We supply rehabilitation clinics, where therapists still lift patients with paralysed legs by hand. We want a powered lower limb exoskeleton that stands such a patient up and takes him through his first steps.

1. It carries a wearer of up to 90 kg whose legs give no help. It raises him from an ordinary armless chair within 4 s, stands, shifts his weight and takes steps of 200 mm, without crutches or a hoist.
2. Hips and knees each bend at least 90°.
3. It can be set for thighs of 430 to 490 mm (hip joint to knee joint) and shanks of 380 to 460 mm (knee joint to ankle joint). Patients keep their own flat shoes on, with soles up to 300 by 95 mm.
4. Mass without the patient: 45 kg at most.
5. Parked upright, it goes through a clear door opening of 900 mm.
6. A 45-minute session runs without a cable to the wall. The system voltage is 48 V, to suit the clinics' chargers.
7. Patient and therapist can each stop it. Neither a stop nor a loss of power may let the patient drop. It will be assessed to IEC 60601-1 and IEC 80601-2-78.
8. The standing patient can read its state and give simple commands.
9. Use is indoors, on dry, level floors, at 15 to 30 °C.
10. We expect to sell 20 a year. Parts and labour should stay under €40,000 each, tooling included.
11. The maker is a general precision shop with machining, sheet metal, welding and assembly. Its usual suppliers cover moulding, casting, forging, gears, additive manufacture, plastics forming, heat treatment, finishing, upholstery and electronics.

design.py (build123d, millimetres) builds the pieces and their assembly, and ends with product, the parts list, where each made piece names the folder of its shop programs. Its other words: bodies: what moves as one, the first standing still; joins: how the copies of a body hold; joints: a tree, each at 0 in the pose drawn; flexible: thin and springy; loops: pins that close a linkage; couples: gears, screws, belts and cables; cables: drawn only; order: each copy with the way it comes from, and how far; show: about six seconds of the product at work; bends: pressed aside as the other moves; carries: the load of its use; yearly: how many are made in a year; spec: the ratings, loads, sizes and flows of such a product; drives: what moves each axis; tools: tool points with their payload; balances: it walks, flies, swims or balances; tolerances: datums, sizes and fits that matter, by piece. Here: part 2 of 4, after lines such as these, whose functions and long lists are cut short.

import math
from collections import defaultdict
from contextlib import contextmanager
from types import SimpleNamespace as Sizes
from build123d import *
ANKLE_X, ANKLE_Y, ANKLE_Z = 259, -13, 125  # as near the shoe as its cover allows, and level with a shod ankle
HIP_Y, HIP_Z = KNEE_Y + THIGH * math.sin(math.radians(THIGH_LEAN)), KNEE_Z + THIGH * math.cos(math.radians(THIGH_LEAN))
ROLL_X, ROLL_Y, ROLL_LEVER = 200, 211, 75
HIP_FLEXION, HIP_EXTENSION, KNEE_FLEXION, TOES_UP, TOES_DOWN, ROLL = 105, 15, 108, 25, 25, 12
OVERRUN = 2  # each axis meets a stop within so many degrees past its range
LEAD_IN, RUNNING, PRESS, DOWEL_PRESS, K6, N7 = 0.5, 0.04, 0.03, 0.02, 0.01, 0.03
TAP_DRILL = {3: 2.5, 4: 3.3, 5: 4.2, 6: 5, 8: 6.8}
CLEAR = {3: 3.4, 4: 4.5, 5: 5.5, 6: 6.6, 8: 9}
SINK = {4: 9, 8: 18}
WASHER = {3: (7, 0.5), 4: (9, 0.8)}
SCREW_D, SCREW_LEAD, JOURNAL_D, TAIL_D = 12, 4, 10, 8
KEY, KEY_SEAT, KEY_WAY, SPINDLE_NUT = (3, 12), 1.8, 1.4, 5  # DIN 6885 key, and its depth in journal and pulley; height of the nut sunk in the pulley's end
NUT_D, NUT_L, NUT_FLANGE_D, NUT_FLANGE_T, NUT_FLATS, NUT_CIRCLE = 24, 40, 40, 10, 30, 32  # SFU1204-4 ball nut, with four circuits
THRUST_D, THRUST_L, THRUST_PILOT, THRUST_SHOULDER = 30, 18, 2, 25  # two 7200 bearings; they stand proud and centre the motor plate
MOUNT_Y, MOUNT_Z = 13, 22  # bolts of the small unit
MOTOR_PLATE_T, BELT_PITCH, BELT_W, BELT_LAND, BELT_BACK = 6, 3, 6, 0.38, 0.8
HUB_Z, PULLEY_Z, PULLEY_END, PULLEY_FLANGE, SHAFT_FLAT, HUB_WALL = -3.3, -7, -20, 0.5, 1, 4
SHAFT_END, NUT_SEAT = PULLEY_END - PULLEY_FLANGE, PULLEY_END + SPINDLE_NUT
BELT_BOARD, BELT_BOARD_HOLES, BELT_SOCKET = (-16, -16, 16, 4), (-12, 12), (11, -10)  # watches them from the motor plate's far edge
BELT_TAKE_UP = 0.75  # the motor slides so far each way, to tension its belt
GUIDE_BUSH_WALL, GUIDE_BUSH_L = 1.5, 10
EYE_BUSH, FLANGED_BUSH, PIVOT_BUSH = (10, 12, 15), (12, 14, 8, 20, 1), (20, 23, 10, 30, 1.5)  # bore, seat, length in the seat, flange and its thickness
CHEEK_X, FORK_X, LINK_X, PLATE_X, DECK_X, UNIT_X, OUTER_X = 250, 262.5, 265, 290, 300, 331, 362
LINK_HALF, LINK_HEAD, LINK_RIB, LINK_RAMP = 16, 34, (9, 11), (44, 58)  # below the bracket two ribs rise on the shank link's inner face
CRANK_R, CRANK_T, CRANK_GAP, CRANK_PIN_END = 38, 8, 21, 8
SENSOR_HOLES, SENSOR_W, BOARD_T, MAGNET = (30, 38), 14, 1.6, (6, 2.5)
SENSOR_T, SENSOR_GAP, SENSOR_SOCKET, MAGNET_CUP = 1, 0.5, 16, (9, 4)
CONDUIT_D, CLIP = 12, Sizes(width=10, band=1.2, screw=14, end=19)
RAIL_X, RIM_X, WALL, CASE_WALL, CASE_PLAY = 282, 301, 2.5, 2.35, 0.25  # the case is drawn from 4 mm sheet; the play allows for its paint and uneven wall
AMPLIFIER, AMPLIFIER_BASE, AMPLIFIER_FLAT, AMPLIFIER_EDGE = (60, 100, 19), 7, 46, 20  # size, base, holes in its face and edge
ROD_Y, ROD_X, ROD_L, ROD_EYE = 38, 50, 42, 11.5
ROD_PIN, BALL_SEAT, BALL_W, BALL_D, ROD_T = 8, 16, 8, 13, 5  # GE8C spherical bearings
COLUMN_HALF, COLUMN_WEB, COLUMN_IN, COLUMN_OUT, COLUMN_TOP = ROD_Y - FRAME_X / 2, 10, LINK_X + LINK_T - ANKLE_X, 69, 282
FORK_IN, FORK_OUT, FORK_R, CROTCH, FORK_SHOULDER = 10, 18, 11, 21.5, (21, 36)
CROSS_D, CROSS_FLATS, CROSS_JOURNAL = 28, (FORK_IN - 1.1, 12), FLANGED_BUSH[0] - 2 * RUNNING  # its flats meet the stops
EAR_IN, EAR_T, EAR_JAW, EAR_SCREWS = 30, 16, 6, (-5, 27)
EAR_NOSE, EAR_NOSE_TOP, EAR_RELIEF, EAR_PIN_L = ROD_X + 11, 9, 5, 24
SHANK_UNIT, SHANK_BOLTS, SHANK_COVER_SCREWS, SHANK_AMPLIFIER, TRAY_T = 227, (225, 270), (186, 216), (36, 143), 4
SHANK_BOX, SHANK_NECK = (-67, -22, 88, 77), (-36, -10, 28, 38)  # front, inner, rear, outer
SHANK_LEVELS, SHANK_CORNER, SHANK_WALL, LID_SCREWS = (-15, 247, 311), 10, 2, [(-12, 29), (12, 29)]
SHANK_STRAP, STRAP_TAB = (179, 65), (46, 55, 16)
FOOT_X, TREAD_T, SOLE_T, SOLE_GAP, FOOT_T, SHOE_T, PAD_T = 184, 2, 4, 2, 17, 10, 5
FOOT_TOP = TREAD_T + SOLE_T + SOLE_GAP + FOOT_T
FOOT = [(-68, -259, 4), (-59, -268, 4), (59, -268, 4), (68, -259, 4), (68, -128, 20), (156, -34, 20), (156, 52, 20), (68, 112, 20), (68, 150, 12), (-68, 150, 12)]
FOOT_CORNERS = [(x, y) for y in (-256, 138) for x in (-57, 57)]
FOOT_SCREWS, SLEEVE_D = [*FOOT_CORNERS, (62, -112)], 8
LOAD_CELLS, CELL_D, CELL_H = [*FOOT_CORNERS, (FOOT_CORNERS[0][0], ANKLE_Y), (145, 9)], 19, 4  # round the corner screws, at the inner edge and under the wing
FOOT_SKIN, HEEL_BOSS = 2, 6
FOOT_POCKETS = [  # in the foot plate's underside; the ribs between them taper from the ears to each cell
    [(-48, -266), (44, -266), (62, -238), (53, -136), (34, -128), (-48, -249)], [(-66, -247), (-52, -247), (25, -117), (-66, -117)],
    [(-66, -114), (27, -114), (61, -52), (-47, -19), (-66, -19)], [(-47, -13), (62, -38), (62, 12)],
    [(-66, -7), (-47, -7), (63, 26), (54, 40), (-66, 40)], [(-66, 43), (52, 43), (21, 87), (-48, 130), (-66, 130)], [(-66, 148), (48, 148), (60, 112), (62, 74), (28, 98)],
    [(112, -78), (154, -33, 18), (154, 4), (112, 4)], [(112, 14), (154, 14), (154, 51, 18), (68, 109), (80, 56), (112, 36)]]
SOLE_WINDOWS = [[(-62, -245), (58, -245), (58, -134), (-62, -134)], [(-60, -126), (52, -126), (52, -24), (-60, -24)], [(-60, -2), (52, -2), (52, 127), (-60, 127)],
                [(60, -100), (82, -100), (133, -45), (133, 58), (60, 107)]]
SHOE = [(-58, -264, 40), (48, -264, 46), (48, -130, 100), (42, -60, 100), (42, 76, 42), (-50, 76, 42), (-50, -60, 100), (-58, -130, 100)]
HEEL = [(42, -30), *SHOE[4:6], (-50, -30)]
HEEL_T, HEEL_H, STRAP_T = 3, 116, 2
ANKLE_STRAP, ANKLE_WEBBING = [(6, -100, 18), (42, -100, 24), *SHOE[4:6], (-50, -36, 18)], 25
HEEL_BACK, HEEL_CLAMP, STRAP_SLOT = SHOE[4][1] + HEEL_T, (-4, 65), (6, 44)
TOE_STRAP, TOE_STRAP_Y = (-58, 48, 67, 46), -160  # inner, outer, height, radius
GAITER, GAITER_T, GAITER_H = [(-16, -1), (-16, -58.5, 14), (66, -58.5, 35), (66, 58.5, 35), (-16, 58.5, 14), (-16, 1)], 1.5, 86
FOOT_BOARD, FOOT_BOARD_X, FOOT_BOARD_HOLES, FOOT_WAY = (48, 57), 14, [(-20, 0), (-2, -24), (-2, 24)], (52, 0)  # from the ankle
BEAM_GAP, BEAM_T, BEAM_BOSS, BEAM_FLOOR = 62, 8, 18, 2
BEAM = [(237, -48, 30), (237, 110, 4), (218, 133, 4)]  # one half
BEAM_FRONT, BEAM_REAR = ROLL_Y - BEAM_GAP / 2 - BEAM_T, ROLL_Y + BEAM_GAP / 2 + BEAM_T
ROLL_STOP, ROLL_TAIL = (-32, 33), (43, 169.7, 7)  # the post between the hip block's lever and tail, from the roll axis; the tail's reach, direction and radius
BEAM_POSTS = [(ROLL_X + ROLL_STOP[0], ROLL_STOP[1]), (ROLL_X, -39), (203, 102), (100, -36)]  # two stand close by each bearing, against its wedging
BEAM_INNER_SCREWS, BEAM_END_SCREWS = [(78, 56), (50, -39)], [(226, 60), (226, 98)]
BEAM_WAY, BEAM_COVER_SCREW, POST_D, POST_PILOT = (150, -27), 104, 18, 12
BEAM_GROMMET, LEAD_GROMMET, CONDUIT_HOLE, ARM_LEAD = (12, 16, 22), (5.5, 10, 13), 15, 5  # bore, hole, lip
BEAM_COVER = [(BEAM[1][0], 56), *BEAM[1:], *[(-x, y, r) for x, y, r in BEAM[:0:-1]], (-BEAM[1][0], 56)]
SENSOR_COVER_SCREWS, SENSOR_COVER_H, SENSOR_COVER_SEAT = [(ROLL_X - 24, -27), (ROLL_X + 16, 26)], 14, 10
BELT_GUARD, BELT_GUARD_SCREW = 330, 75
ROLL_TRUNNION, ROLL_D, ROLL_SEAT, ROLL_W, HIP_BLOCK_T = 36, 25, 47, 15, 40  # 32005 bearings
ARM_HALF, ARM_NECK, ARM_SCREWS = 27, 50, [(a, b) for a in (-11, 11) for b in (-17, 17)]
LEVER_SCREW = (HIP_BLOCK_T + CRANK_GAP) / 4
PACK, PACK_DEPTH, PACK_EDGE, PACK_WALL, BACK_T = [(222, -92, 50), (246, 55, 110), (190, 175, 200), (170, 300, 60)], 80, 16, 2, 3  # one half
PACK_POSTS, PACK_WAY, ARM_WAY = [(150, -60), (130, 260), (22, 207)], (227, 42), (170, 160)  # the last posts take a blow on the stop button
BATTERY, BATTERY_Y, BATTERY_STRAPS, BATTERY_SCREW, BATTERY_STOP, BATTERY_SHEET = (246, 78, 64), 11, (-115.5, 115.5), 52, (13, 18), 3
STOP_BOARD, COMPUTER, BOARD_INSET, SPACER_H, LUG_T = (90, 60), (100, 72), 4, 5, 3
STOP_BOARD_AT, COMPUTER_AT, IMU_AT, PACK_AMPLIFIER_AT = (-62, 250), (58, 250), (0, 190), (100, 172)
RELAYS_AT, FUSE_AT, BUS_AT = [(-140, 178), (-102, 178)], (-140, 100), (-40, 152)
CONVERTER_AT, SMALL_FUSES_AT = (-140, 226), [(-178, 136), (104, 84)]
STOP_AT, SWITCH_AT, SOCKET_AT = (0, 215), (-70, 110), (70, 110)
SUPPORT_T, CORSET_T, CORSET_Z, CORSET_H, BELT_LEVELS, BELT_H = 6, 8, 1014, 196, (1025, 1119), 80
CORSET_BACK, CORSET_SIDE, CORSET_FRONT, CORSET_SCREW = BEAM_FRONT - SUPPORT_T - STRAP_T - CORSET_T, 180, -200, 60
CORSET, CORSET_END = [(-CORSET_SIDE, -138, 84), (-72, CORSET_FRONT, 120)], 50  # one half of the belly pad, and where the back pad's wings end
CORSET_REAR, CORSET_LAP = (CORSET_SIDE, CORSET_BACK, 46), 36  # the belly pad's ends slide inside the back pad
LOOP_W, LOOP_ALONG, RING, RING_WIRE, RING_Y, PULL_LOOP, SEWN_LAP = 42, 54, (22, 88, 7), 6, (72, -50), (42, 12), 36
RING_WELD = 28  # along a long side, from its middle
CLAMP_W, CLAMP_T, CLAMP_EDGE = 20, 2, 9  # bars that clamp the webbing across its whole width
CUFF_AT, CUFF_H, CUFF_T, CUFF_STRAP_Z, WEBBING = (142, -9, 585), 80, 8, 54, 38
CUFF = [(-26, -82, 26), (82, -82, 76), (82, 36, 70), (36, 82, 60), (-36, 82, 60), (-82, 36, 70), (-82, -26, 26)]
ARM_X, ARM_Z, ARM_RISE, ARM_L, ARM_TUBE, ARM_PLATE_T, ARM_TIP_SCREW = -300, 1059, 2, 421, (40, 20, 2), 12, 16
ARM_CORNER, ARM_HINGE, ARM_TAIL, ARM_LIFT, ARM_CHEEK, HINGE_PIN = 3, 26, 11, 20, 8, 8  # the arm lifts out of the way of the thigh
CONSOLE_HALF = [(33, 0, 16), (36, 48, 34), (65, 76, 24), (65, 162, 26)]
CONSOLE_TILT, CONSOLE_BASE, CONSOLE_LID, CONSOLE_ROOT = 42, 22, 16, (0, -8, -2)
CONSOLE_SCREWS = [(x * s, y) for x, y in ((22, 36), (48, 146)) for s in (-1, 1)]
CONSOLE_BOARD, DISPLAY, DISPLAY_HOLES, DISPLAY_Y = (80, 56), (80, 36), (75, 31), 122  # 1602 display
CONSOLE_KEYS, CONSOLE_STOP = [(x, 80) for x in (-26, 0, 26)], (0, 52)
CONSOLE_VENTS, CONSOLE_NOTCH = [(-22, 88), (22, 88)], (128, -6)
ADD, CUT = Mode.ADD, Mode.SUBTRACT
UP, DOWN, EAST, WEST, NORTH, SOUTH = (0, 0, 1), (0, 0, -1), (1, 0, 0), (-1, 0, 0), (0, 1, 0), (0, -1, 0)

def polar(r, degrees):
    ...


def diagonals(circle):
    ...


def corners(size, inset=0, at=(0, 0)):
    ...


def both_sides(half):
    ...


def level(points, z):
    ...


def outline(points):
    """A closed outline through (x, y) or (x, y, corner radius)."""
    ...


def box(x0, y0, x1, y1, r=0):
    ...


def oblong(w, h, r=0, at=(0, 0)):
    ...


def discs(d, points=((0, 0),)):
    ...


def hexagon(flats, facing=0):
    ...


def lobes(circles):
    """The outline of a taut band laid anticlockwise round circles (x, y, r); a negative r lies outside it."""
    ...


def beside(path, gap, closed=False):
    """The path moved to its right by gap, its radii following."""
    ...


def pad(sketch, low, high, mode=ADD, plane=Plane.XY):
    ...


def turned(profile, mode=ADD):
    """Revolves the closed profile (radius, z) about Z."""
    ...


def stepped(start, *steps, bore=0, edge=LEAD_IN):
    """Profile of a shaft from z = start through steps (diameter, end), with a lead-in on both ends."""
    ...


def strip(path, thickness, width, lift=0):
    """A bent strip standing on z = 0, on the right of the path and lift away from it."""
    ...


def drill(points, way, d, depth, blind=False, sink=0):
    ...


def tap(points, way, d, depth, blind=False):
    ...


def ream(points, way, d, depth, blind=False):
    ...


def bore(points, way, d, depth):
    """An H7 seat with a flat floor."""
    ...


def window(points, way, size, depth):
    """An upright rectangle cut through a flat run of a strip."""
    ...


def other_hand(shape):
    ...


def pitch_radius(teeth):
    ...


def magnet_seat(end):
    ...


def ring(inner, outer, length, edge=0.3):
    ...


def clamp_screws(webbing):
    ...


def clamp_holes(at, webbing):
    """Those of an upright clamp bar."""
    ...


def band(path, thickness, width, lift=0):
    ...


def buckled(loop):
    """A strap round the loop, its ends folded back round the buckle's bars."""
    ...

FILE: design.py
def make_cuff_strap():
    with BuildPart() as strap:
        strip(buckled(beside(CUFF, CUFF_T, closed=True)), STRAP_T, WEBBING)
        drill(clamp_holes((0, CUFF[3][1] + CUFF_T, WEBBING / 2), WEBBING), NORTH, CLEAR[5], STRAP_T)
    return strap.part


# ======== Shank and ankle
def stop_line(flat, angle, along):
    """How far from its axis a flat of the ankle cross lies, so far along, when it has turned on to its stop."""
    angle = math.radians(angle + OVERRUN)
    return flat / math.cos(angle) + along * math.tan(angle)


def make_shank_frame():
    """X outward, Y up from the ankle. The fork's slanted shoulders are the pitch stops."""
    half, web, (wide, high), mount = COLUMN_HALF, COLUMN_WEB, FORK_SHOULDER, SHANK_UNIT - MOUNT_Z
    fork = both_sides([(-FORK_OUT, -FORK_R), (-FORK_IN, -FORK_R), (-FORK_IN, CROTCH, 5.5)])
    column = [(FORK_OUT, 47, 8), (COLUMN_OUT, 112, 30), (COLUMN_OUT, mount + 18, 4), (48, COLUMN_TOP, 4), (COLUMN_IN, COLUMN_TOP, 2), (COLUMN_IN, 102, 16), (-FORK_OUT, 40, 8)]
    flank = lambda s, angle: [(-FORK_R, s * FORK_R, FORK_R - 0.5), (stop_line(CROSS_FLATS[1], angle, FORK_R), s * FORK_R, 5.5), (stop_line(CROSS_FLATS[1], angle, wide), s * wide),
                              (high, s * wide), (high, s * web), (mount - 15, s * web), (mount - 15, s * half), (mount + 15, s * half), (mount + 15, s * web), (COLUMN_TOP, s * web)]
    with BuildPart() as frame:
        pad(outline(fork + column), -wide, wide)
        pad(outline(flank(-1, TOES_DOWN) + flank(1, TOES_UP)[::-1]), -FORK_OUT, COLUMN_OUT, Mode.INTERSECT, Plane.YZ)
        for opening in ((COLUMN_IN + 7, 114, COLUMN_OUT - 7, 179), (COLUMN_IN + 7, 236, 49, 259)):
            pad(box(*opening, 7.5), -half, half, CUT)
        ream([(-FORK_OUT, 0, 0)], EAST, FLANGED_BUSH[1], 2 * FORK_OUT)
        tap([(FORK_OUT, y, 0) for y in SENSOR_HOLES], WEST, 3, 6, blind=True)
        tap([(-FORK_OUT, y, z) for z, y in LID_SCREWS], EAST, 4, 10, blind=True)
        tap([(COLUMN_IN, y, 0) for y in SHANK_BOLTS], EAST, 8, 18, blind=True)
        tap([(COLUMN_OUT, y, 0) for y in SHANK_COVER_SCREWS], WEST, 4, 10, blind=True)
        tap([(ROD_X + s * MOUNT_Y, mount, half) for s in (-1, 1)], DOWN, 6, 2 * half)
        ream([(ROD_X, mount, half)], DOWN, 6 - DOWEL_PRESS, 2 * half)
    return frame.part


def make_amplifier_tray():
    x, y = SHANK_AMPLIFIER
    bolts = SHANK_UNIT - MOUNT_Z
    with BuildPart() as tray:
        pad(outline([(x - 26, y - 52, 6), (x + 26, y - 52, 6), (COLUMN_OUT + 2, bolts + 9, 4), (COLUMN_IN + 2, bolts + 9, 6), (x - 26, y + 50, 6)]), -TRAY_T / 2, TRAY_T / 2)
        pad(oblong(34, 74, 8, (x + 1, y)), -TRAY_T, TRAY_T, CUT)
        drill([(ROD_X + s * MOUNT_Y, bolts, TRAY_T / 2) for s in (-1, 1)], DOWN, CLEAR[6], TRAY_T)
        tap([(x, y + s * AMPLIFIER_FLAT, TRAY_T / 2) for s in (-1, 1)], DOWN, 3, TRAY_T)
    return tray.part


def make_ankle_cross():
    end, body, (side, top) = EAR_IN + EAR_T - SENSOR_GAP, EAR_IN - 1.1, CROSS_FLATS
    with BuildPart() as cross:
        turned(stepped(-end, (CROSS_JOURNAL, -body), (CROSS_D, body), (CROSS_JOURNAL, end)))
        pad(oblong(2 * side, 2 * top), -end, end, Mode.INTERSECT)
        ream([(side, 0, 0)], WEST, FLANGED_BUSH[0], 2 * side)
        magnet_seat(end)
        tap([(0, -top, 0)], NORTH, 5, top - 4)
    return cross.part


def make_ankle_pin():
    end = FORK_OUT - SENSOR_GAP
    with BuildPart() as pin:
        turned(stepped(-end, (FLANGED_BUSH[0] - 0.03, end)))
        magnet_seat(end)
        pad(box(-8, -8, 8, -5), -4, 4, CUT)  # flat for the set screw
    return pin.part


def make_foot_ear():
    """X outward, Y up from the ankle. Its nose is a clevis for the link's ball; the jaw on its +Z face is the roll stop."""
    base, nose, top, (side, under) = FOOT_TOP - ANKLE_Z, EAR_NOSE, EAR_T / 2, CROSS_FLATS
    (inner, outer), slope = (EAR_SCREWS[0] - 6, EAR_SCREWS[1] + 6), math.tan(math.radians(ROLL + OVERRUN))
    roof, floor, wall = (lambda x, *r: (x, stop_line(under, ROLL, -abs(x)), *r)), (lambda x, *r: (x, -stop_line(under, ROLL, abs(x)), *r)), (lambda y: (stop_line(side, ROLL, y), y))
    body = outline([(inner, base), (outer, base), (30, -48, 30), (54, -26, 10), (nose, -9.5, 6), (nose, EAR_NOSE_TOP, 1), (36, EAR_NOSE_TOP, 6), roof(20, 6), roof(0, under), roof(inner, 3)])
    flank = [(8.5, -ROD_EYE - 2, 4), (BALL_W / 2 + 0.05, -4.5), (BALL_W / 2 + 0.05, 4.5), (6, EAR_NOSE_TOP + 1)]  # it falls away from the ball's face, for the link to tilt
    nook = stop_line(side, ROLL, roof(0)[1]) / (1 - slope ** 2)
    with BuildPart() as ear:
        pad(body, -top, top)
        pad(body & outline([(inner, -26), (24, -26, 6), (24, under), wall(under), wall(0), floor(nook, 3.1), floor(0), floor(inner)]), top, top + EAR_JAW)
        pad(discs(FLANGED_BUSH[3] + 0.6), top, top + EAR_JAW, CUT)
        pad(outline([(ROD_X + x, *rest) for x, *rest in both_sides(flank)]), -top, top, CUT)
        pad(box(nose - 6, base, 2 * nose, base + GAITER_H + 1, 3.1), -top, EAR_RELIEF - top, CUT)  # clears the gaiter's corner
        pad(outline([(inner + 6, base + 25, 7), (23, base + 25, 7), (21, -47, 20), (32, -29, 7), (9, -29, 7), (inner + 6, -50, 7)]), -top, top, CUT)
        ream([(0, 0, top)], DOWN, FLANGED_BUSH[1], EAR_T)
        ream([(nose, 0, 0)], WEST, ROD_PIN - DOWEL_PRESS, EAR_PIN_L + 1, blind=True)
        tap([(x, base, 0) for x in EAR_SCREWS], NORTH, 6, 17, blind=True)
        tap([(0, -y, -top) for y in SENSOR_HOLES], UP, 3, 6, blind=True)
    return ear.part


def make_mirrored_foot_ear():
    return other_hand(make_foot_ear())


def make_ankle_link():
    with BuildPart() as link:
        pad(lobes([(0, 0, ROD_EYE), (26, ROD_L / 2, -20), (0, ROD_L, ROD_EYE), (-26, ROD_L / 2, -20)]), -ROD_T / 2, ROD_T / 2)
        ream([(0, y, ROD_T / 2) for y in (0, ROD_L)], DOWN, BALL_SEAT - DOWEL_PRESS, ROD_T)
    return link.part


def shank_shell(toward):
    """The shank's sleeve on one side of the seam that runs down its inner corners. X outward, Y rearward, Z up from the ankle."""
    low, shoulder, high = SHANK_LEVELS
    section = lambda s, inset: box(s[1] + inset, s[0] + inset, s[3] - inset, s[2] - inset, SHANK_CORNER - inset)
    for inset, mode in ((0, ADD), (SHANK_WALL, CUT)):
        pad(section(SHANK_BOX, inset), low, shoulder - inset / 2, mode)
        loft([Pos(0, 0, shoulder - inset / 2) * section(SHANK_BOX, inset), Pos(0, 0, high - inset) * section(SHANK_NECK, inset)], mode=mode)
    pad(box(LINK_X - ANKLE_X - LINK_RIB[1] - 1, -LINK_HALF - 5, COLUMN_IN + 1, LINK_HALF + 2, 1), high - 3, high, CUT)  # for the link, which flares where the shortest setting meets it
    seam = [(size[1] + SHANK_CORNER + 0.5 + 0.15 * toward, z) for size, z in ((SHANK_BOX, low - 1), (SHANK_BOX, shoulder), (SHANK_NECK, high), (SHANK_NECK, high + 1))]
    pad(outline([*seam, (-100 * toward, high + 1), (-100 * toward, low - 1)][::toward]), -100, 100, CUT, Plane.XZ)


def make_left_shank_cover():
    with BuildPart() as cover:
        shank_shell(1)
        pad(discs(14, [(0, z) for z in SHANK_COVER_SCREWS]), COLUMN_OUT, SHANK_BOX[3] - 1, plane=Plane.YZ)
        drill([(SHANK_BOX[3], 0, z) for z in SHANK_COVER_SCREWS], WEST, CLEAR[4], SHANK_BOX[3] - COLUMN_OUT, sink=SINK[4])
        for z in (*range(50, 83, 8), *range(256, 281, 8)):  # vents below and above the motors
            pad(oblong(40, 3.5, 1.5, (27, z)), -SHANK_BOX[2], -SHANK_NECK[2], CUT, Plane.XZ)
    return cover.part


def make_left_shank_lid():
    front, inner, rear, _ = SHANK_BOX
    with BuildPart() as lid:
        shank_shell(-1)
        for y in (front + SHANK_WALL + 1.3, rear - SHANK_WALL - 1.3):  # tongues that centre it in the cover
            for z in (70, 200):
                pad(oblong(13, 1.6, at=(inner + SHANK_CORNER, y)), z, z + 40)
        pad(discs(12, LID_SCREWS), inner + 1, -FORK_OUT, plane=Plane.YZ)
        drill([(inner, *p) for p in LID_SCREWS], EAST, CLEAR[4], -FORK_OUT - inner, sink=SINK[4])
    return lid.part


def make_right_shank_lid():
    return other_hand(make_left_shank_lid())


def make_right_shank_cover():
    return other_hand(make_left_shank_cover())


def make_shank_strap():
    front, inner, rear, outer = SHANK_BOX
    half, r = (outer - inner) / 2, SHANK_CORNER
    lap = rear + GAITER_T + 0.1  # its ends overlap, hook on loop
    return band([(half - 14, rear), (-half, rear, r), (-half, front, r), (half, front, r), (half, lap, r), (14 - half, lap)], GAITER_T, SHANK_STRAP[1])


def make_strap_tab():
    return flat(oblong(*STRAP_TAB[:2], 4), STRAP_T)


# ======== Foot
def at_ankle(points):
    return [(x + ANKLE_X - FOOT_X, y + ANKLE_Y) for x, y in points]


def ear_screws():
    return at_ankle([(x, s * ROD_Y) for x in EAR_SCREWS for s in (-1, 1)])


def flat(sketch, thickness):
    with BuildPart() as part:
        pad(sketch, -thickness / 2, thickness / 2)
    return part.part


def make_foot_plate():
    """Its top lies on z = 0. It floats on sleeves, so that the cells take the load."""
    seat = CELL_H - SOLE_GAP - FOOT_T
    with BuildPart() as plate:
        pad(outline(FOOT), -FOOT_T, 0)
        for pocket in FOOT_POCKETS:
            pad(outline([(*corner, 5.5)[:3] for corner in pocket]), -FOOT_T, -FOOT_SKIN, CUT)
        pad(oblong(WEBBING, CLAMP_W, 3, HEEL_CLAMP), -HEEL_BOSS, 0)
        pad(discs(2 * CELL_D, LOAD_CELLS), -FOOT_T, seat, CUT)
        pad(discs(12, at_ankle([FOOT_WAY])), -FOOT_T, 0, CUT)
        for x, out in zip(TOE_STRAP, (-1, 1)):  # the toe strap's slots, each with a rib for it to bear on
            pad(oblong(3, STRAP_SLOT[1], 1.4, (x - 1.5 * out, TOE_STRAP_Y - WEBBING / 2)), STRAP_T - FOOT_T, 0)
            pad(oblong(*STRAP_SLOT, 2.9, (x + out * STRAP_SLOT[0] / 2, TOE_STRAP_Y - WEBBING / 2)), -FOOT_T, 0, CUT)
        pad(oblong(*STRAP_SLOT[::-1], 2.9, (HEEL_CLAMP[0], HEEL_BACK + STRAP_T / 2)), -FOOT_T, 0, CUT)
        drill(level(FOOT_SCREWS, 0), DOWN, SLEEVE_D + 0.5, FOOT_T)
        drill(level(ear_screws(), -FOOT_T), UP, CLEAR[6], FOOT_T)
        tap([(HEEL_CLAMP[0] + x, HEEL_CLAMP[1], -HEEL_BOSS) for _, x in clamp_screws(WEBBING)], UP, 5, HEEL_BOSS)
        tap(level(at_ankle([(x + FOOT_BOARD_X, y) for x, y in FOOT_BOARD_HOLES]), 0), DOWN, 3, 6, blind=True)
        for corner, way in zip(FOOT_CORNERS, (225, 315)):  # drains of the toe sleeves
            out = Vector(*polar(1, way))
            drill([Vector(*corner, -FOOT_T / 2) + out * 10], -out, 4, 7)
    return plate.part


def make_mirrored_foot_plate():
    return other_hand(make_foot_plate())


def make_sole_plate():
    top = SOLE_T / 2
    with BuildPart() as plate:
        pad(outline(FOOT), -top, top)
        for opening in SOLE_WINDOWS:
            pad(outline([(*corner, 12) for corner in opening]), -top, top, CUT)
        tap(level(FOOT_SCREWS, top), DOWN, 4, SOLE_T)
    return plate.part


def make_tread():
    return flat(outline(FOOT) - discs(6, FOOT_SCREWS), TREAD_T)


def make_shoe_sole():
    return flat(outline(SHOE), SHOE_T)


def make_foot_pad():
    return flat(outline(beside(SHOE, -1, closed=True)), PAD_T)


def make_heel_cup():
    return band(HEEL, HEEL_T, HEEL_H)


def make_ankle_strap():
    return band(buckled(beside(ANKLE_STRAP, HEEL_T, closed=True)), STRAP_T, ANKLE_WEBBING)


def make_heel_strap():
    """Ties the heel cup down through the foot plate"""
    with BuildPart() as strap:
        strip([(HEEL_CLAMP[1] - CLAMP_W / 2, -HEEL_BOSS), (HEEL_BACK, -HEEL_BOSS, STRAP_T), (HEEL_BACK, HEEL_H - ANKLE_WEBBING - 4)], STRAP_T, WEBBING)
        drill(clamp_holes((HEEL_CLAMP[1], -HEEL_BOSS, WEBBING / 2), WEBBING), SOUTH, CLEAR[5], STRAP_T)
    return strap.part


def make_toe_strap():
    """Passes under the foot plate, laps over itself with hook and loop, and ends in a free tail."""
    (inner, outer, high, r), lap, under = TOE_STRAP, STRAP_T + 0.1, -FOOT_T
    loop = [(outer - r + 1, high), (inner, high, r), (inner, under, STRAP_T), (outer, under, STRAP_T)]
    return band([*loop, (outer, high + lap, r), (inner - lap, high + lap, r + lap), (inner - lap, 18, 2 * STRAP_T), (inner - 12, 10)], STRAP_T, WEBBING)


def make_gaiter():
    return band(GAITER, GAITER_T, GAITER_H)


def make_gaiter_ring():
    with BuildPart() as part:
        pad(outline(GAITER[1:-1]), 0, 14)
        pad(outline(beside(GAITER[1:-1], -3, closed=True)), 0, 14, CUT)
    return part.part


# ======== Pelvis
def make_pelvic_beam():
    """Its outer face lies on z = 0."""
    pockets = [[(4, 88, 8), (54, 88, 8), (62, 64, 8), (100, 64, 8), (100, 128, 8), (4, 128, 8)], [(108, 60, 8), (216, 60, 8), (216, 90, 8), (191, 90, 8), (191, 128, 8), (108, 128, 8)],
               [(4, -31, 8), (80, -31, 8), (88, -24, 8), (110, -24, 8), (118, -42, 8), (166, -42, 8), (166, 16, 8), (156, 24, 8), (156, 52, 8), (96, 52, 8), (86, 47, 8), (66, 47, 8), (54, 62, 8), (4, 62, 8)]]
    with BuildPart() as beam:
        pad(outline(both_sides(BEAM)), 0, BEAM_T)
        pad(discs(56, both_sides([(ROLL_X, 0)])), 0, BEAM_BOSS)
        for pocket in pockets:
            for s in (-1, 1):
                pad(outline([(s * x, y, r) for x, y, r in pocket][::s]), BEAM_FLOOR, BEAM_T, CUT)
        pad(discs(38, both_sides([(ROLL_X, 0)])), 0, BEAM_BOSS, CUT)
        pad(discs(BEAM_GROMMET[1], both_sides([BEAM_WAY])), 0, BEAM_T, CUT)
        drill(level(both_sides([PACK_WAY]), BEAM_T), DOWN, CONDUIT_HOLE, BEAM_T)
        bore(level(both_sides([(ROLL_X, 0)]), BEAM_BOSS), DOWN, ROLL_SEAT - N7, ROLL_W)
        ream(level(both_sides([(ROLL_TRUNNION, ROLL_LEVER)]), BEAM_T), DOWN, FLANGED_BUSH[1], BEAM_T)
        drill(level(both_sides(BEAM_POSTS), BEAM_T), DOWN, CLEAR[8], BEAM_T)
        bore(level(both_sides(BEAM_POSTS), BEAM_T), DOWN, POST_PILOT, 3)
        tap(level(both_sides(BEAM_INNER_SCREWS + BEAM_END_SCREWS), 0), UP, 6, BEAM_T)
        tap(level(both_sides([(ROLL_X, y) for y in SENSOR_HOLES] + SENSOR_COVER_SCREWS), 0), UP, 3, BEAM_T)
        tap([(s * BEAM_COVER_SCREW, BEAM[2][1], BEAM_T / 2) for s in (-1, 1)], SOUTH, 3, 8, blind=True)
        tap([(s * BELT_GUARD_SCREW, BEAM[0][1], BEAM_T / 2) for s in (-1, 1)], NORTH, 3, 8, blind=True)
    return beam.part


def make_left_sensor_cover():
    """Shuts the roll sensor, its plug and its lead, as far as the grommet, off from the wearer"""
    rim = lambda out: lobes([(*BEAM_WAY, BEAM_GROMMET[2] / 2 + out), (ROLL_X, 0, 20 + out), (ROLL_X, SENSOR_HOLES[1] - 1, 10 + out)])
    with BuildPart() as cover:
        pad(rim(2), 0, SENSOR_COVER_H)
        fillet(cover.edges().group_by(Axis.Z)[-1], 3)
        pad(rim(0), 0, SENSOR_COVER_H - 2, CUT)
        pad(discs(10, SENSOR_COVER_SCREWS), 0, SENSOR_COVER_H)
        pad(discs(6.5, SENSOR_COVER_SCREWS), SENSOR_COVER_SEAT, SENSOR_COVER_H, CUT)
        drill(level(SENSOR_COVER_SCREWS, 0), UP, CLEAR[3], SENSOR_COVER_SEAT)
    return cover.part


def make_right_sensor_cover():
    return other_hand(make_left_sensor_cover())


def guard_screws():
    return corners((2 * BELT_GUARD_SCREW, BEAM_GAP + BEAM_T))


def make_belt_guard():
    with BuildPart() as guard:
        pad(oblong(BELT_GUARD, BEAM_REAR - BEAM_FRONT, 3), 0, 1)
        drill(level(guard_screws(), 1), DOWN, CLEAR[3], 1)
    return guard.part


def make_beam_post():
    with BuildPart() as post:
        turned(stepped(-2.5, (POST_PILOT - RUNNING, 0), (POST_D, BEAM_GAP), (POST_PILOT - RUNNING, BEAM_GAP + 2.5)))
        tap([(0, 0, -2.5)], UP, 8, 18, blind=True)
        tap([(0, 0, BEAM_GAP + 2.5)], DOWN, 8, 18, blind=True)
    return post.part


def make_beam_cover():
    width = BEAM_REAR - BEAM_FRONT
    with BuildPart() as cover:
        strip(BEAM_COVER, 1, width)
        drill([(s * BEAM_COVER_SCREW, BEAM[2][1], z) for s in (-1, 1) for z in (BEAM_T / 2, width - BEAM_T / 2)], NORTH, CLEAR[3], 1)
    return cover.part

def make_hip_block():
    top, end = HIP_BLOCK_T / 2, LINK_X - ROLL_X
    with BuildPart() as block:
        pad(lobes([(0, 0, 22), (end - 2, 2 - ARM_HALF, 2), (end - 2, ARM_HALF - 2, 2), (27, ARM_HALF + 10, -12), (0, ROLL_LEVER, 12), (*polar(42, 133), -14), (*polar(*ROLL_TAIL[:2]), ROLL_TAIL[2])]), -top, top)
        pad(box(-30, ROLL_LEVER - 16, 30, 2 * ROLL_LEVER), -CRANK_GAP / 2, CRANK_GAP / 2, CUT)
        pad(discs(18, [(29, 0)]) + discs(13, [(-29, 3), (0, 44)]), -top, top, CUT)
        bore([(0, 0, top)], DOWN, ROLL_D - PRESS, HIP_BLOCK_T)
        ream([(0, ROLL_LEVER, top)], DOWN, EYE_BUSH[0], HIP_BLOCK_T)
        tap([(0, ROLL_LEVER + 12, s * LEVER_SCREW) for s in (-1, 1)], SOUTH, 5, 8.5)
        tap([(end, b, a) for a, b in ARM_SCREWS], WEST, 8, 18, blind=True)
        ream([(end, 0, a) for a, _ in ARM_SCREWS[::2]], WEST, 6 - DOWEL_PRESS, 11, blind=True)
    return block.part


def make_lever_pin():
    with BuildPart() as pin:
        turned(stepped(-HIP_BLOCK_T / 2, (EYE_BUSH[0] - RUNNING, HIP_BLOCK_T / 2)))
        for z in (-LEVER_SCREW, LEVER_SCREW):  # flats for the set screws
            pad(box(-6, EYE_BUSH[0] / 2 - 1, 6, 6), z - 3, z + 3, CUT)
    return pin.part


def make_roll_pin():
    end = BEAM_GAP / 2 + BEAM_T - SENSOR_GAP
    with BuildPart() as pin:
        turned(stepped(-end, (ROLL_D + K6, end)))
        magnet_seat(end)
        drill([(0, 0, -end)], UP, 18, 64, blind=True)
    return pin.part


# ======== Backpack: seen from behind, Z rearward from the back plate's face
def pack_threads():
    """Tapped holes of the back plate, by what they hold."""
    pair = lambda at, half: [(at[0] + s * half, at[1]) for s in (-1, 1)]
    return Sizes(boards=corners(STOP_BOARD, BOARD_INSET, STOP_BOARD_AT) + corners(COMPUTER, BOARD_INSET, COMPUTER_AT), amplifier=pair(PACK_AMPLIFIER_AT, AMPLIFIER_FLAT),
                 units=pair(IMU_AT, 20) + pair(FUSE_AT, 30) + pair(BUS_AT, 34) + pair(CONVERTER_AT, 26) + [(x, y + 22) for x, y in RELAYS_AT] + [(x, y + 16) for x, y in SMALL_FUSES_AT],
                 straps=corners((2 * BATTERY_STRAPS[1], 2 * BATTERY_SCREW), at=(0, BATTERY_Y)) + corners((BATTERY[0] + 2 * BATTERY_STOP[0], 2 * BATTERY_STOP[1]), at=(0, BATTERY_Y)))


def make_back_plate():
    threads = pack_threads()
    with BuildPart() as plate:
        pad(outline(beside(both_sides(PACK), -PACK_WALL - 1, closed=True)), -BACK_T, 0)
        pad(discs(BEAM_GROMMET[2] + 2, both_sides([BEAM_WAY])), -BACK_T, 0, CUT)
        pad(discs(CONDUIT_HOLE, both_sides([PACK_WAY])), -BACK_T, 0, CUT)
        pad(discs(LEAD_GROMMET[1], [ARM_WAY]), -BACK_T, 0, CUT)
        for opening in ((-104, -25, 104, 44), (-98, 68, 84, 127), (124, 72, 188, 127), (180, -24, 214, 62), (-214, -24, -180, 62)):  # the beam closes them
            pad(box(*opening, 10), -BACK_T, 0, CUT)
        pad(discs(16, both_sides(BEAM_POSTS)), -BACK_T, 0, CUT)
        drill(level(both_sides(BEAM_INNER_SCREWS), 0), DOWN, CLEAR[6], BACK_T)
        tap(level(threads.boards + threads.amplifier + threads.units + threads.straps, 0), DOWN, 3, BACK_T)
        drill(level(both_sides(PACK_POSTS), 0), DOWN, CLEAR[4], BACK_T)
    return plate.part


def make_conduit_bush():
    """Lines the hip conduit's way through back plate and beam, and grips its end"""
    with BuildPart() as bush:
        turned(stepped(-BACK_T - BEAM_T, (CONDUIT_HOLE - 0.3, 0), (CONDUIT_HOLE + 4, 3), bore=CONDUIT_D - 0.2, edge=0.3))
    return bush.part


def pack_body(inset, past=0):
    """The backpack as a solid with 4 degrees of draft; with inset, the room in it."""
    lean = math.tan(math.radians(4))
    section = lambda z: Pos(0, 0, z) * outline(beside(both_sides(PACK), -inset - lean * z, closed=True))
    with BuildPart() as body:
        loft([section(0.5 - BACK_T - past), section(PACK_DEPTH + PACK_WALL - inset)], ruled=True)
        fillet(body.edges().group_by(Axis.Z)[-1], PACK_EDGE - inset)
    return body.part


def make_backpack_shell():
    top = PACK_DEPTH + PACK_WALL
    with BuildPart() as shell:
        add(pack_body(0))
        add(pack_body(PACK_WALL, 1), mode=CUT)
        drill(level(both_sides(PACK_POSTS), top), DOWN, CLEAR[4], PACK_WALL)
        drill(level([STOP_AT, SWITCH_AT, SOCKET_AT], top), DOWN, 16.5, PACK_WALL)
        drill([(x, y, top) for x in range(-84, 85, 14) for y in (-50, 262)], DOWN, 6, PACK_WALL)  # vents
    return shell.part


def make_battery_strap():
    half, high, end = BATTERY[1] / 2, BATTERY[2], BATTERY_SCREW + 7
    with BuildPart() as strap:
        strip(both_sides([(end, 0), (half, 0, 2 * BATTERY_SHEET), (half, high, BATTERY_SHEET)]), BATTERY_SHEET, 16)
        drill([(s * BATTERY_SCREW, 0, 8) for s in (-1, 1)], NORTH, CLEAR[3], BATTERY_SHEET)
    return strap.part


def make_battery_stop():
    with BuildPart() as stop:
        strip([(20, 0), (0, 0, 2 * BATTERY_SHEET), (0, 30)], BATTERY_SHEET, BATTERY[1] - 8)
        drill([(BATTERY_STOP[0], 0, BATTERY[1] / 2 - 4 + s * BATTERY_STOP[1]) for s in (-1, 1)], NORTH, CLEAR[3], BATTERY_SHEET)
    return stop.part


# ======== Harness
def belt_clamps():
    return [(s * CORSET_SCREW, z + BELT_H / 2) for z in BELT_LEVELS for s in (-1, 1)]


def make_back_support():
    with BuildPart() as support:
        pad(outline(both_sides([(62, -48, 10), (95, 56, 30), (80, CORSET_Z + CORSET_H + 10 - HIP_Z, 30)])), 0, SUPPORT_T)
        for low, high in ((-26, 90), (110, 240)):
            pad(box(-40, low, 40, high, 20), 0, SUPPORT_T, CUT)
        drill(level(both_sides(BEAM_INNER_SCREWS), SUPPORT_T), DOWN, CLEAR[6], SUPPORT_T)
        tap([(x, z + up - HIP_Z, SUPPORT_T) for x, z in belt_clamps() for _, up in clamp_screws(BELT_H)], DOWN, 5, SUPPORT_T)
    return support.part


def make_corset():
    """The belly pad hangs on the belts by its keepers; its ends have a free run round the inside of the back pad."""
    tucked = CORSET_T + 0.1 - CORSET_SIDE
    end = [(tucked, CORSET_END + CORSET_LAP), (tucked, CORSET_END - 8, 60), (-CORSET_SIDE, CORSET_END - 48, 60)]
    return band(both_sides([*end, *CORSET]), CORSET_T, CORSET_H)


def make_corset_back():
    with BuildPart() as back:
        strip(both_sides([(CORSET_SIDE, CORSET_END), CORSET_REAR]), CORSET_T, CORSET_H)
        window([(x, CORSET_BACK, z - CORSET_Z) for x, z in belt_clamps()], NORTH, (CLAMP_W + 1, BELT_H + 1), CORSET_T)  # the clamps lie deep in the foam
    return back.part


def hem(sign, way, lap=()):
    """A belt's way round a wire of the left (1) or right (-1) ring, and back on to itself; way: along y, as it arrives."""
    r = RING_WIRE / 2 + STRAP_T
    x, y = CORSET_SIDE + CORSET_T, RING_Y[sign < 0] + way * (r + 1.4 - RING[0] / 2)  # its edges bear on the ring's corners
    steps = [(0, 0, r), (2 * r + 0.2, 0, r), (2 * r + 0.2, 8, r), (2 * STRAP_T + 0.1, 16, r), *[(2 * STRAP_T + 0.1, end) for end in lap]]
    return [(sign * (x + out), y - way * back, *radius) for out, back, *radius in steps]


def make_corset_belt():
    """Sewn round the left ring; drawn through the right one, doubled back under the keeper and fastened by hook and loop.

    It slides through the keepers until they near the rings, 105 at the right and 225 at the left: the girth closes from 1280 to 950.
    """
    path = both_sides([(-CORSET_SIDE, CORSET_END), *CORSET])
    under, over = beside(path, CORSET_T)[1:-1], beside(path, CORSET_T + 2 * STRAP_T + 0.1)
    corner = Vector(*over[2][:2])
    slant = (corner - Vector(*over[1][:2])).normalized()
    spot = lambda along, out, *r: (*tuple(corner + slant * (along + LOOP_W / 2 - LOOP_ALONG) + slant.cross(Vector(UP)) * out)[:2], *r)
    pull = [spot(0, 0.1), spot(*PULL_LOOP, 4), spot(PULL_LOOP[0], 0, 4)]
    return band([*pull, over[1], *hem(-1, 1)[::-1], *under, *hem(1, 1, [SEWN_LAP])], STRAP_T, BELT_H)


def make_back_belt():
    rear = beside(both_sides([(CORSET_SIDE, 0), CORSET_REAR]), CORSET_T)[1:-1]
    with BuildPart() as belt:
        strip([*hem(1, -1, [SEWN_LAP])[::-1], *rear, *hem(-1, -1, [SEWN_LAP])], STRAP_T, BELT_H)
        for s in (-1, 1):
            drill(clamp_holes((s * CORSET_SCREW, CORSET_BACK + CORSET_T, BELT_H / 2), BELT_H), NORTH, CLEAR[5], STRAP_T)
    return belt.part


def make_belt_loop():
    """A keeper, bonded to the pad at both ends; the belts slide under it."""
    half = [(CORSET_H / 2, 0), (CORSET_H / 2 - 5.5, 0, 2 * GAITER_T), (CORSET_H / 2 - 9.5, 2 * STRAP_T + 0.2, GAITER_T)]
    return band(both_sides(half), GAITER_T, LOOP_W)


def make_belt_ring_half():
    """Two are butt-welded into a closed ring. The seams lie near the corners, where the belt bends it least."""
    w, h, r = RING
    with BuildPart() as part:
        with BuildLine() as way:
            FilletPolyline((w / 2, RING_WELD), (w / 2, h / 2), (-w / 2, h / 2), (-w / 2, -RING_WELD), radius=r)
        sweep(Plane((w / 2, RING_WELD, 0), z_dir=NORTH) * discs(RING_WIRE), path=way.line)
    return part.part


# ======== Console
def make_arm_plate():
    """The arm hinges between two cheeks; its tail meets the window's roof when it is down, and the floor when it is lifted."""
    middle, (w, h, _) = ARM_Z - HIP_Z, ARM_TUBE
    reach, rise = polar(ARM_HINGE, ARM_RISE)
    gap, drop = w / 2 + 0.3, Vector(-ARM_HINGE - ARM_TAIL, -h / 2).rotate(Axis.Z, ARM_RISE + ARM_LIFT).Y
    with BuildPart() as plate:
        pad(outline([(ARM_X - 30, middle - 30, 6), (-240, 50, 10), (-215, 50, 6), (-215, 108, 6), (ARM_X + 30, middle + 19, 10), (ARM_X - 30, middle + 19, 6)]), 0, ARM_PLATE_T)
        pad(box(ARM_X - gap, middle + rise + drop - 0.05, ARM_X + gap, middle + h / 2 + 0.05, ARM_CORNER + 0.1), 0, ARM_PLATE_T, CUT)
        for s in (-1, 1):
            pad(oblong(ARM_CHEEK, h, 2, (ARM_X + s * (gap + ARM_CHEEK / 2), middle + rise)), ARM_PLATE_T, ARM_PLATE_T + ARM_HINGE + 9)
            ream([(ARM_X + s * (gap + ARM_CHEEK), middle + rise, ARM_PLATE_T + reach)], (-s, 0, 0), HINGE_PIN - DOWEL_PRESS, ARM_CHEEK)
        drill([(-x, y, ARM_PLATE_T) for x, y in BEAM_END_SCREWS], DOWN, CLEAR[6], ARM_PLATE_T)
    return plate.part


def make_arm_bush():
    """Closes the arm's tail, and grips the console lead, which is laid in through its slit"""
    w, h, wall = ARM_TUBE
    with BuildPart() as bush:
        pad(oblong(w - 2 * wall - 0.3, h - 2 * wall - 0.3, 1), 0, 10)
        pad(discs(ARM_LEAD - 0.2), 0, 10, CUT)
        pad(box(-2, 0, 2, h), 0, 10, CUT)
    return bush.part


def make_console_arm():
    w, h, wall = ARM_TUBE
    with BuildPart() as arm:
        pad(oblong(w, h, ARM_CORNER), -ARM_TAIL, ARM_L)
        pad(oblong(w - 2 * wall, h - 2 * wall, ARM_CORNER - wall), -ARM_TAIL, ARM_L, CUT)
        drill([(w / 2, 0, ARM_HINGE)], WEST, HINGE_PIN + 0.2, w)
        for s in (-1, 1):
            drill([(s * w / 2, 0, ARM_L - ARM_TIP_SCREW)], (-s, 0, 0), 3.2, wall)
    return arm.part


def console_socket():
    """The arm's tip in the console's coordinates."""
    return Pos(CONSOLE_ROOT) * Rot(ARM_RISE - CONSOLE_TILT, 0, 0) * Plane((0, 0, 0), x_dir=WEST, z_dir=NORTH).location


def console_body(inset, depth):
    with BuildPart() as body:
        pad(outline(beside(both_sides(CONSOLE_HALF), -inset, closed=True)), *sorted((0, depth - math.copysign(inset, depth))))
        fillet(body.edges().group_by(Axis.Z)[-1 if depth > 0 else 0], (6 if depth > 0 else 12) - inset)
    return body.part


def make_console_base():
    w, h, wall = ARM_TUBE
    socket, floor = Plane(console_socket()), WALL - CONSOLE_BASE
    board = corners(CONSOLE_BOARD, BOARD_INSET, (0, DISPLAY_Y))
    with BuildPart() as base:
        add(console_body(0, -CONSOLE_BASE))
        pad(oblong(w, h, ARM_CORNER), 0, 22, plane=socket)
        pad(oblong(w - 2 * wall - 0.4, h - 2 * wall - 0.4, 1.5), -30, 0, plane=socket)  # spigot in the arm
        add(console_body(WALL, -CONSOLE_BASE), mode=CUT)
        pad(outline(beside(both_sides(CONSOLE_HALF), 0.3, closed=True)), 0, CONSOLE_LID, CUT)
        pad(discs(9), -30, 18, CUT, socket)
        pad(outline(both_sides([(12, 50, 8), (40, 134, 12)])), -CONSOLE_BASE, 1 - CONSOLE_BASE, CUT)  # finger recess
        for at in CONSOLE_VENTS:
            pad(oblong(16, 6, 2.9, at), -CONSOLE_BASE, floor + 1, CUT)
        pad(oblong(16, 5, 2.4, CONSOLE_NOTCH), CONSOLE_HALF[-1][0] - 1, CONSOLE_HALF[-1][0], CUT, Plane.YZ)
        drill([socket.from_local_coords((w / 2, 0, -ARM_TIP_SCREW))], -socket.x_dir, 2.3, w)
        pad(discs(10, CONSOLE_SCREWS), floor - 1, 0)
        pad(discs(6.5, CONSOLE_SCREWS), -CONSOLE_BASE, -3, CUT)
        drill(level(CONSOLE_SCREWS, 0), DOWN, 3.2, 3)
        pad(discs(7, board), floor - 1, floor + 7)
        drill(level(board, floor + 7), DOWN, 2.3, 8.4)
    return base.part


def make_console_lid():
    roof, display = CONSOLE_LID - WALL, corners(DISPLAY_HOLES, at=(0, DISPLAY_Y))
    rim = lambda inset: outline(beside(both_sides(CONSOLE_HALF), -inset, closed=True))
    with BuildPart() as lid:
        add(console_body(0, CONSOLE_LID))
        add(console_body(WALL, CONSOLE_LID), mode=CUT)
        pad(rim(1), 0, 2)
        pad(rim(WALL + 0.3), -2, 0)  # lip that centres it in the base
        pad(rim(WALL + 2), -2, 2, CUT)
        pad(discs(8, CONSOLE_SCREWS), 0, roof + 1)
        drill(level(CONSOLE_SCREWS, 0), UP, 2.3, 9)
        pad(discs(6, display), roof - 6, roof + 1)
        pad(oblong(72, 25, 0.5, (0, DISPLAY_Y)), 0, CONSOLE_LID, CUT)
        drill(level(display, roof - 6), UP, 1.7, 6.5)
        drill(level(CONSOLE_KEYS, CONSOLE_LID), DOWN, 12.3, WALL)
        drill([(*CONSOLE_STOP, CONSOLE_LID)], DOWN, 16.3, WALL)
    return lid.part


# ======== Circuit boards, bare
def bare_board(sketch, holes, thickness=BOARD_T):
    with BuildPart() as board:
        pad(sketch, 0, thickness)
        drill(level(holes, thickness), DOWN, 3.2, thickness)
    return board.part


def make_sensor_board():
    return bare_board(box(-SENSOR_W / 2, -6, SENSOR_W / 2, SENSOR_HOLES[1] + 4), [(0, y) for y in SENSOR_HOLES], SENSOR_T)


def make_belt_board():
    return bare_board(box(*BELT_BOARD), [(x, 0) for x in BELT_BOARD_HOLES])


def make_foot_board():
    return bare_board(oblong(*FOOT_BOARD), FOOT_BOARD_HOLES)


def make_stop_board():
    return bare_board(oblong(*STOP_BOARD), corners(STOP_BOARD, BOARD_INSET))


def make_console_board():
    return bare_board(oblong(*CONSOLE_BOARD), corners(CONSOLE_BOARD, BOARD_INSET))


# ======== Bought parts
HEADS = {"ISO4762": {3: (5.5, 3, 2.5), 4: (7, 4, 3), 5: (8.5, 5, 4), 6: (10, 6, 5), 8: (13, 8, 6)},  # diameter, height, key
         "ISO7380": {3: (5.7, 1.65, 2), 4: (7.6, 2.2, 2.5), 5: (9.5, 2.75, 3), 6: (10.5, 3.3, 4), 8: (14, 4.4, 5)},
         "ISO10642": {4: (8.96, 2.48, 2.5), 8: (17.92, 4.96, 5)}, "ISO4026": {3: (3, 0, 1.5), 5: (5, 0, 2.5)}}
STANDARDS = {"Cap screw": "ISO4762", "Button screw": "ISO7380", "Countersunk screw": "ISO10642", "Set screw": "ISO4026", "Tapping screw": "TAPPING", "Dowel": "ISO2338"}


def make_screw(standard, d, length):
    across, high, key = HEADS[standard][d]
    r = across / 2
    head = {"ISO4762": [(d / 2, 0), (r, 0), (r, 0.9 * high), (0.9 * r, high), (0, high)],
            "ISO7380": [(d / 2, 0), (r, 0), (r, 0.15 * high), (0.8 * r, 0.65 * high), (0.48 * r, high), (0, high)],
            "ISO10642": [(d / 2, -high), (r, 0), (0, 0)], "ISO4026": [(r, 0), (0, 0)]}[standard]
    with BuildPart() as screw:
        turned([(0, -length), (0.4 * d, -length), (d / 2, 0.1 * d - length), *head])
        pad(hexagon(key), head[-1][1] - 0.4 * d, head[-1][1], CUT)
    return screw.part


def make_motor_screw(unit):
    d, length = unit.bolt, unit.flange + MOTOR_PLATE_T
    with BuildPart() as screw:
        add(Pos(0, 0, WASHER[d][1]) * make_screw("ISO4762", d, length))
        pad(discs(WASHER[d][0]), 0, WASHER[d][1])
    return screw.part


def make_tapping_screw(d, length):
    with BuildPart() as screw:
        turned([(0, -length), (0.1 * d, -length), (d / 2, 0.8 * d - length), (d / 2, 0), (0.95 * d, 0), (0.95 * d, 0.48 * d), (0.62 * d, 0.83 * d), (0, 0.83 * d)])
        for size in ((d, 0.6), (0.6, d)):
            pad(oblong(*size), 0.4 * d, d, CUT)
    return screw.part


def make_dowel(d, length):
    return ring(0, d, length, d / 10)


def make_nut(d, flats, high):
    with BuildPart() as nut:
        turned(stepped(0, (1.16 * flats, high), bore=d, edge=0.07 * flats))
        pad(hexagon(flats), 0, high, Mode.INTERSECT)
    return nut.part


def make_outer_ring(inner, outer, width):
    """Outer ring of a ball bearing with its balls and seals, which lie a little below its faces."""
    a, b, c = inner / 2, (inner + outer) / 4, outer / 2
    with BuildPart() as part:
        turned([(a, 0.4), (b, 0.4), (b, 0), (c - 0.3, 0), (c, 0.3), (c, width - 0.3), (c - 0.3, width), (b, width), (b, width - 0.4), (a, width - 0.4)])
    return part.part


def make_taper_cup():
    with BuildPart() as cup:
        turned([(18.5, 0), (ROLL_SEAT / 2 - 0.5, 0), (ROLL_SEAT / 2, 0.5), (ROLL_SEAT / 2, 11.5), (21.5, 11.5)])
    return cup.part


def make_taper_cone():
    with BuildPart() as cone:
        turned([(ROLL_D / 2, 0), (18.45, 0), (21.45, 11.5), (17.5, 13), (17.5, ROLL_W), (ROLL_D / 2, ROLL_W)])
    return cone.part


def make_flanged_bush(inner, seat, length, flange, thickness):
    with BuildPart() as bush:
        turned(stepped(-length, (seat, 0), (flange, thickness), bore=inner, edge=0.3))
    return bush.part


def make_guide_bush(unit):
    return ring(unit.tube, unit.tube + 2 * GUIDE_BUSH_WALL, GUIDE_BUSH_L)


def shaft_flat(d):
    return box(d / 2 - SHAFT_FLAT, -0.35 * d, d / 2 + 0.5, 0.35 * d)


def make_ball_screw(unit):
    """The ball thread is drawn at its major diameter."""
    with BuildPart() as screw:
        turned(stepped(SHAFT_END, (JOURNAL_D, THRUST_L - THRUST_PILOT), (SCREW_D, unit.home + NUT_L + unit.stroke + 3)))
        pad(box(-KEY[0] / 2, NUT_SEAT - 1, KEY[0] / 2, 1 - THRUST_PILOT, KEY[0] / 2 - 0.1), JOURNAL_D / 2 - KEY_SEAT, JOURNAL_D, CUT, Plane.YZ)
    return screw.part


def make_pulley_key():
    return flat(oblong(KEY[0], KEY[0], 0.2), KEY[1])


def make_ball_nut():
    with BuildPart() as nut:
        turned(stepped(-NUT_L, (NUT_D, -NUT_FLANGE_T), (NUT_FLANGE_D, 0), bore=SCREW_D + 0.1))
        pad(oblong(NUT_FLANGE_D + 2, NUT_FLATS), -NUT_L, 0, Mode.INTERSECT)
        drill(level(diagonals(NUT_CIRCLE) + both_sides([(NUT_CIRCLE / 2, 0)]), 0), DOWN, CLEAR[4], NUT_FLANGE_T)
    return nut.part


def pulley_screw(shaft, out=SHAFT_FLAT + HUB_WALL):
    """A point on the axis of a motor pulley's set screw, so far from the flat."""
    return shaft / 2 - SHAFT_FLAT + out, 0, (HUB_Z + PULLEY_Z) / 2


def pulley_rim(teeth):
    tip = pitch_radius(teeth) - BELT_LAND
    with BuildSketch() as rim:
        Circle(tip)
        with PolarLocations(tip - 0.3, teeth):
            Circle(0.95, mode=CUT)
    pad(rim.sketch, PULLEY_END, PULLEY_Z)
    return tip


def make_motor_pulley(unit):
    with BuildPart() as pulley:
        tip = pulley_rim(unit.pinion)
        pad(discs(unit.shaft + 2 * HUB_WALL), PULLEY_Z, HUB_Z)
        for z in (PULLEY_END, PULLEY_Z):
            pad(discs(2 * tip + 4), z - PULLEY_FLANGE, z)
        pad(discs(unit.shaft) - shaft_flat(unit.shaft), SHAFT_END, HUB_Z, CUT)
        drill([pulley_screw(unit.shaft, 0)], EAST, 3, tip)
    return pulley.part


def make_screw_pulley(unit):
    """It is keyed, and the spindle nut in its dish clamps its hub against the thrust bearings."""
    with BuildPart() as pulley:
        tip = pulley_rim(unit.teeth)
        pad(discs(17), PULLEY_Z, -THRUST_PILOT)
        pad(discs(2 * tip - 8), PULLEY_END, NUT_SEAT, CUT)
        pad(discs(tip - 14, diagonals(tip + 5)), PULLEY_END, PULLEY_Z, CUT)
        pad(discs(JOURNAL_D) + box(0, -KEY[0] / 2, JOURNAL_D / 2 + KEY_WAY, KEY[0] / 2), PULLEY_END, 0, CUT)
    return pulley.part


def make_belt(unit):
    loop = lambda out: lobes([(0, 0, pitch_radius(unit.teeth) + out), (0, unit.centres, pitch_radius(unit.pinion) + out)])
    with BuildPart() as belt:  # drawn without its teeth
        pad(loop(BELT_BACK), -BELT_W / 2, BELT_W / 2)
        pad(loop(-BELT_LAND), -BELT_W, BELT_W, CUT)
    return belt.part


def make_motor_stator(unit):
    half, relief = unit.square / 2, WASHER[unit.bolt][0] / 2 + BELT_TAKE_UP
    notch = 2 * (half - diagonals(unit.circle)[0][0] + relief)
    with BuildPart() as motor:
        pad(oblong(unit.square, unit.square, 3), 0, unit.stack)
        for corner in corners((unit.square, unit.square)):  # room for the screws and their key
            pad(oblong(notch, notch, relief, corner), unit.flange, unit.stack, CUT)
        pad(discs(unit.pilot - RUNNING), -3, 0)
        pad(discs(unit.shaft + 0.05), -3, unit.stack, CUT)
        pad(discs(half + 1), 11, unit.stack, CUT)
        drill(level(diagonals(unit.circle), 0), UP, unit.bolt + 2 * BELT_TAKE_UP, unit.flange)
    return motor.part


def make_motor_rotor(unit):
    with BuildPart() as rotor:
        turned(stepped(SHAFT_END, (unit.shaft, 12), (unit.square / 2, unit.stack - 1), (TAIL_D, unit.stack + unit.brake[1] + 6)))
        pad(shaft_flat(unit.shaft), SHAFT_END, HUB_Z, CUT)
    return rotor.part


def make_motor_brake(unit):
    return ring(TAIL_D + 0.05, *unit.brake, edge=1)


def make_motor_encoder(unit):
    with BuildPart() as encoder:
        turned(stepped(0, unit.encoder, edge=1.5))
        pad(discs(TAIL_D + 1), 0, 7, CUT)
    return encoder.part


def make_ball_race():
    with BuildPart() as race:
        turned(stepped(-ROD_T / 2, (BALL_SEAT, ROD_T / 2), edge=0.3))
        Sphere(BALL_D / 2 + 0.03, mode=CUT)
    return race.part


def make_ear_pin():
    with BuildPart() as pin:
        add(make_dowel(ROD_PIN, EAR_PIN_L))
        drill([(0, 0, EAR_PIN_L)], DOWN, TAP_DRILL[5], 12, blind=True)
    return pin.part


def make_rod_ball():
    with BuildPart() as ball:
        Sphere(BALL_D / 2)
        Box(20, 20, BALL_W, mode=Mode.INTERSECT)
        pad(discs(ROD_PIN), -10, 10, CUT)
    return ball.part


def make_servo_amplifier():
    """Base, power stage, capacitors and controller, with a row of keyed sockets at each end."""
    with BuildPart() as amplifier:
        pad(oblong(*AMPLIFIER[:2], 2), 0, AMPLIFIER_BASE)
        drill([(0, s * AMPLIFIER_FLAT, 0) for s in (-1, 1)], UP, CLEAR[3], AMPLIFIER_BASE)
        tap([(AMPLIFIER[0] / 2, s * AMPLIFIER_EDGE, AMPLIFIER_BASE / 2) for s in (-1, 1)], WEST, 3, 9)
        pad(oblong(48, 60), AMPLIFIER_BASE, 8)
        pad(oblong(56, 82, 2), 8, 8 + BOARD_T)
        pad(discs(10, [(x, y) for x in (-18, 18) for y in (-12, 0, 12)]), 8, AMPLIFIER[2] - 1)
        pad(oblong(14, 14), 8, 11)
        for x in (-18, 0, 18):
            for y in (-35, 35):
                pad(oblong(16, 10, 0, (x, y)), 8, AMPLIFIER[2])
    return amplifier.part


def make_boxed_unit(size, lugs):
    """A potted or housed unit with flat lugs for M3 screws."""
    with BuildPart() as unit:
        pad(oblong(*size[:2], 3), 0, size[2])
        chamfer(unit.edges().group_by(Axis.Z)[-1], 1)
        for lug in lugs:
            pad(lobes([(0, 0, 6), (*lug, 5)]), 0, LUG_T)
        drill(level(lugs, 0), UP, CLEAR[3], LUG_T)
    return unit.part


def make_computer():
    with BuildPart() as computer:
        add(bare_board(oblong(*COMPUTER, 3), corners(COMPUTER, BOARD_INSET)))
        pad(oblong(42, 40, 0, (0, 8)), BOARD_T, 6)
        for x in range(-20, 21, 5):  # heat sink
            pad(oblong(1.5, 40, 0, (x, 8)), 6, 20)
        for x in (-27, -9, 9, 27):  # sockets
            pad(oblong(15, 16, 0, (x, -28)), BOARD_T, 14)
    return computer.part


def make_display():
    with BuildPart() as display:
        pad(oblong(*DISPLAY), -BOARD_T, 0)
        pad(oblong(71.2, 24.2, 0.5), 0, 7)
        drill(level(corners(DISPLAY_HOLES), 0), DOWN, 2.5, BOARD_T)
    return display.part


def make_battery():
    with BuildPart() as battery:
        pad(oblong(*BATTERY[:2]), 0, BATTERY[2])
        fillet(battery.edges(), 4)
    return battery.part


def make_panel_part(d, behind, *front):
    """A button or socket in a threaded barrel; front: its steps (diameter, height) above the panel."""
    with BuildPart() as part:
        turned(stepped(-behind, (d - 2, -10), (d, 0), *front, edge=0.8))
    return part.part


def make_grommet(inner, hole_d, lip, panel):
    with BuildPart() as grommet:
        turned(stepped(-panel - 2, (hole_d + (lip - hole_d) / 2, -panel), (hole_d, 0), (lip, 2), bore=inner, edge=0.8))
    return grommet.part


def make_conduit_clip():
    """A P-clip, drawn shut: it is opened round the conduit, which lies along Y; its screw is on the Z axis."""
    r = CONDUIT_D / 2 + CLIP.band
    with BuildPart() as clip:
        pad(discs(2 * r, [(-CLIP.screw, r)]), -CLIP.width / 2, CLIP.width / 2, plane=Plane.XZ)
        pad(outline([(-CLIP.screw, -CLIP.width / 2), *[(CLIP.end - CLIP.screw, s * CLIP.width / 2, 4) for s in (-1, 1)], (-CLIP.screw, CLIP.width / 2)]), 0, 2 * CLIP.band)
        pad(discs(CONDUIT_D - 0.2, [(-CLIP.screw, r)]), -CLIP.width, CLIP.width, CUT, Plane.XZ)
        drill([(0, 0, 0)], UP, CLEAR[4], 2 * CLIP.band)
    return clip.part


def make_load_cell():
    with BuildPart() as cell:
        turned(stepped(0, (CELL_D, CELL_H - 0.8), (13, CELL_H), bore=SLEEVE_D + 0.5, edge=0.3))
    return cell.part


def make_standoff():
    with BuildPart() as standoff:
        pad(hexagon(7), 0, PACK_DEPTH)
        tap([(0, 0, 0)], UP, 4, 12)
        tap([(0, 0, PACK_DEPTH)], DOWN, 4, 12)
    return standoff.part
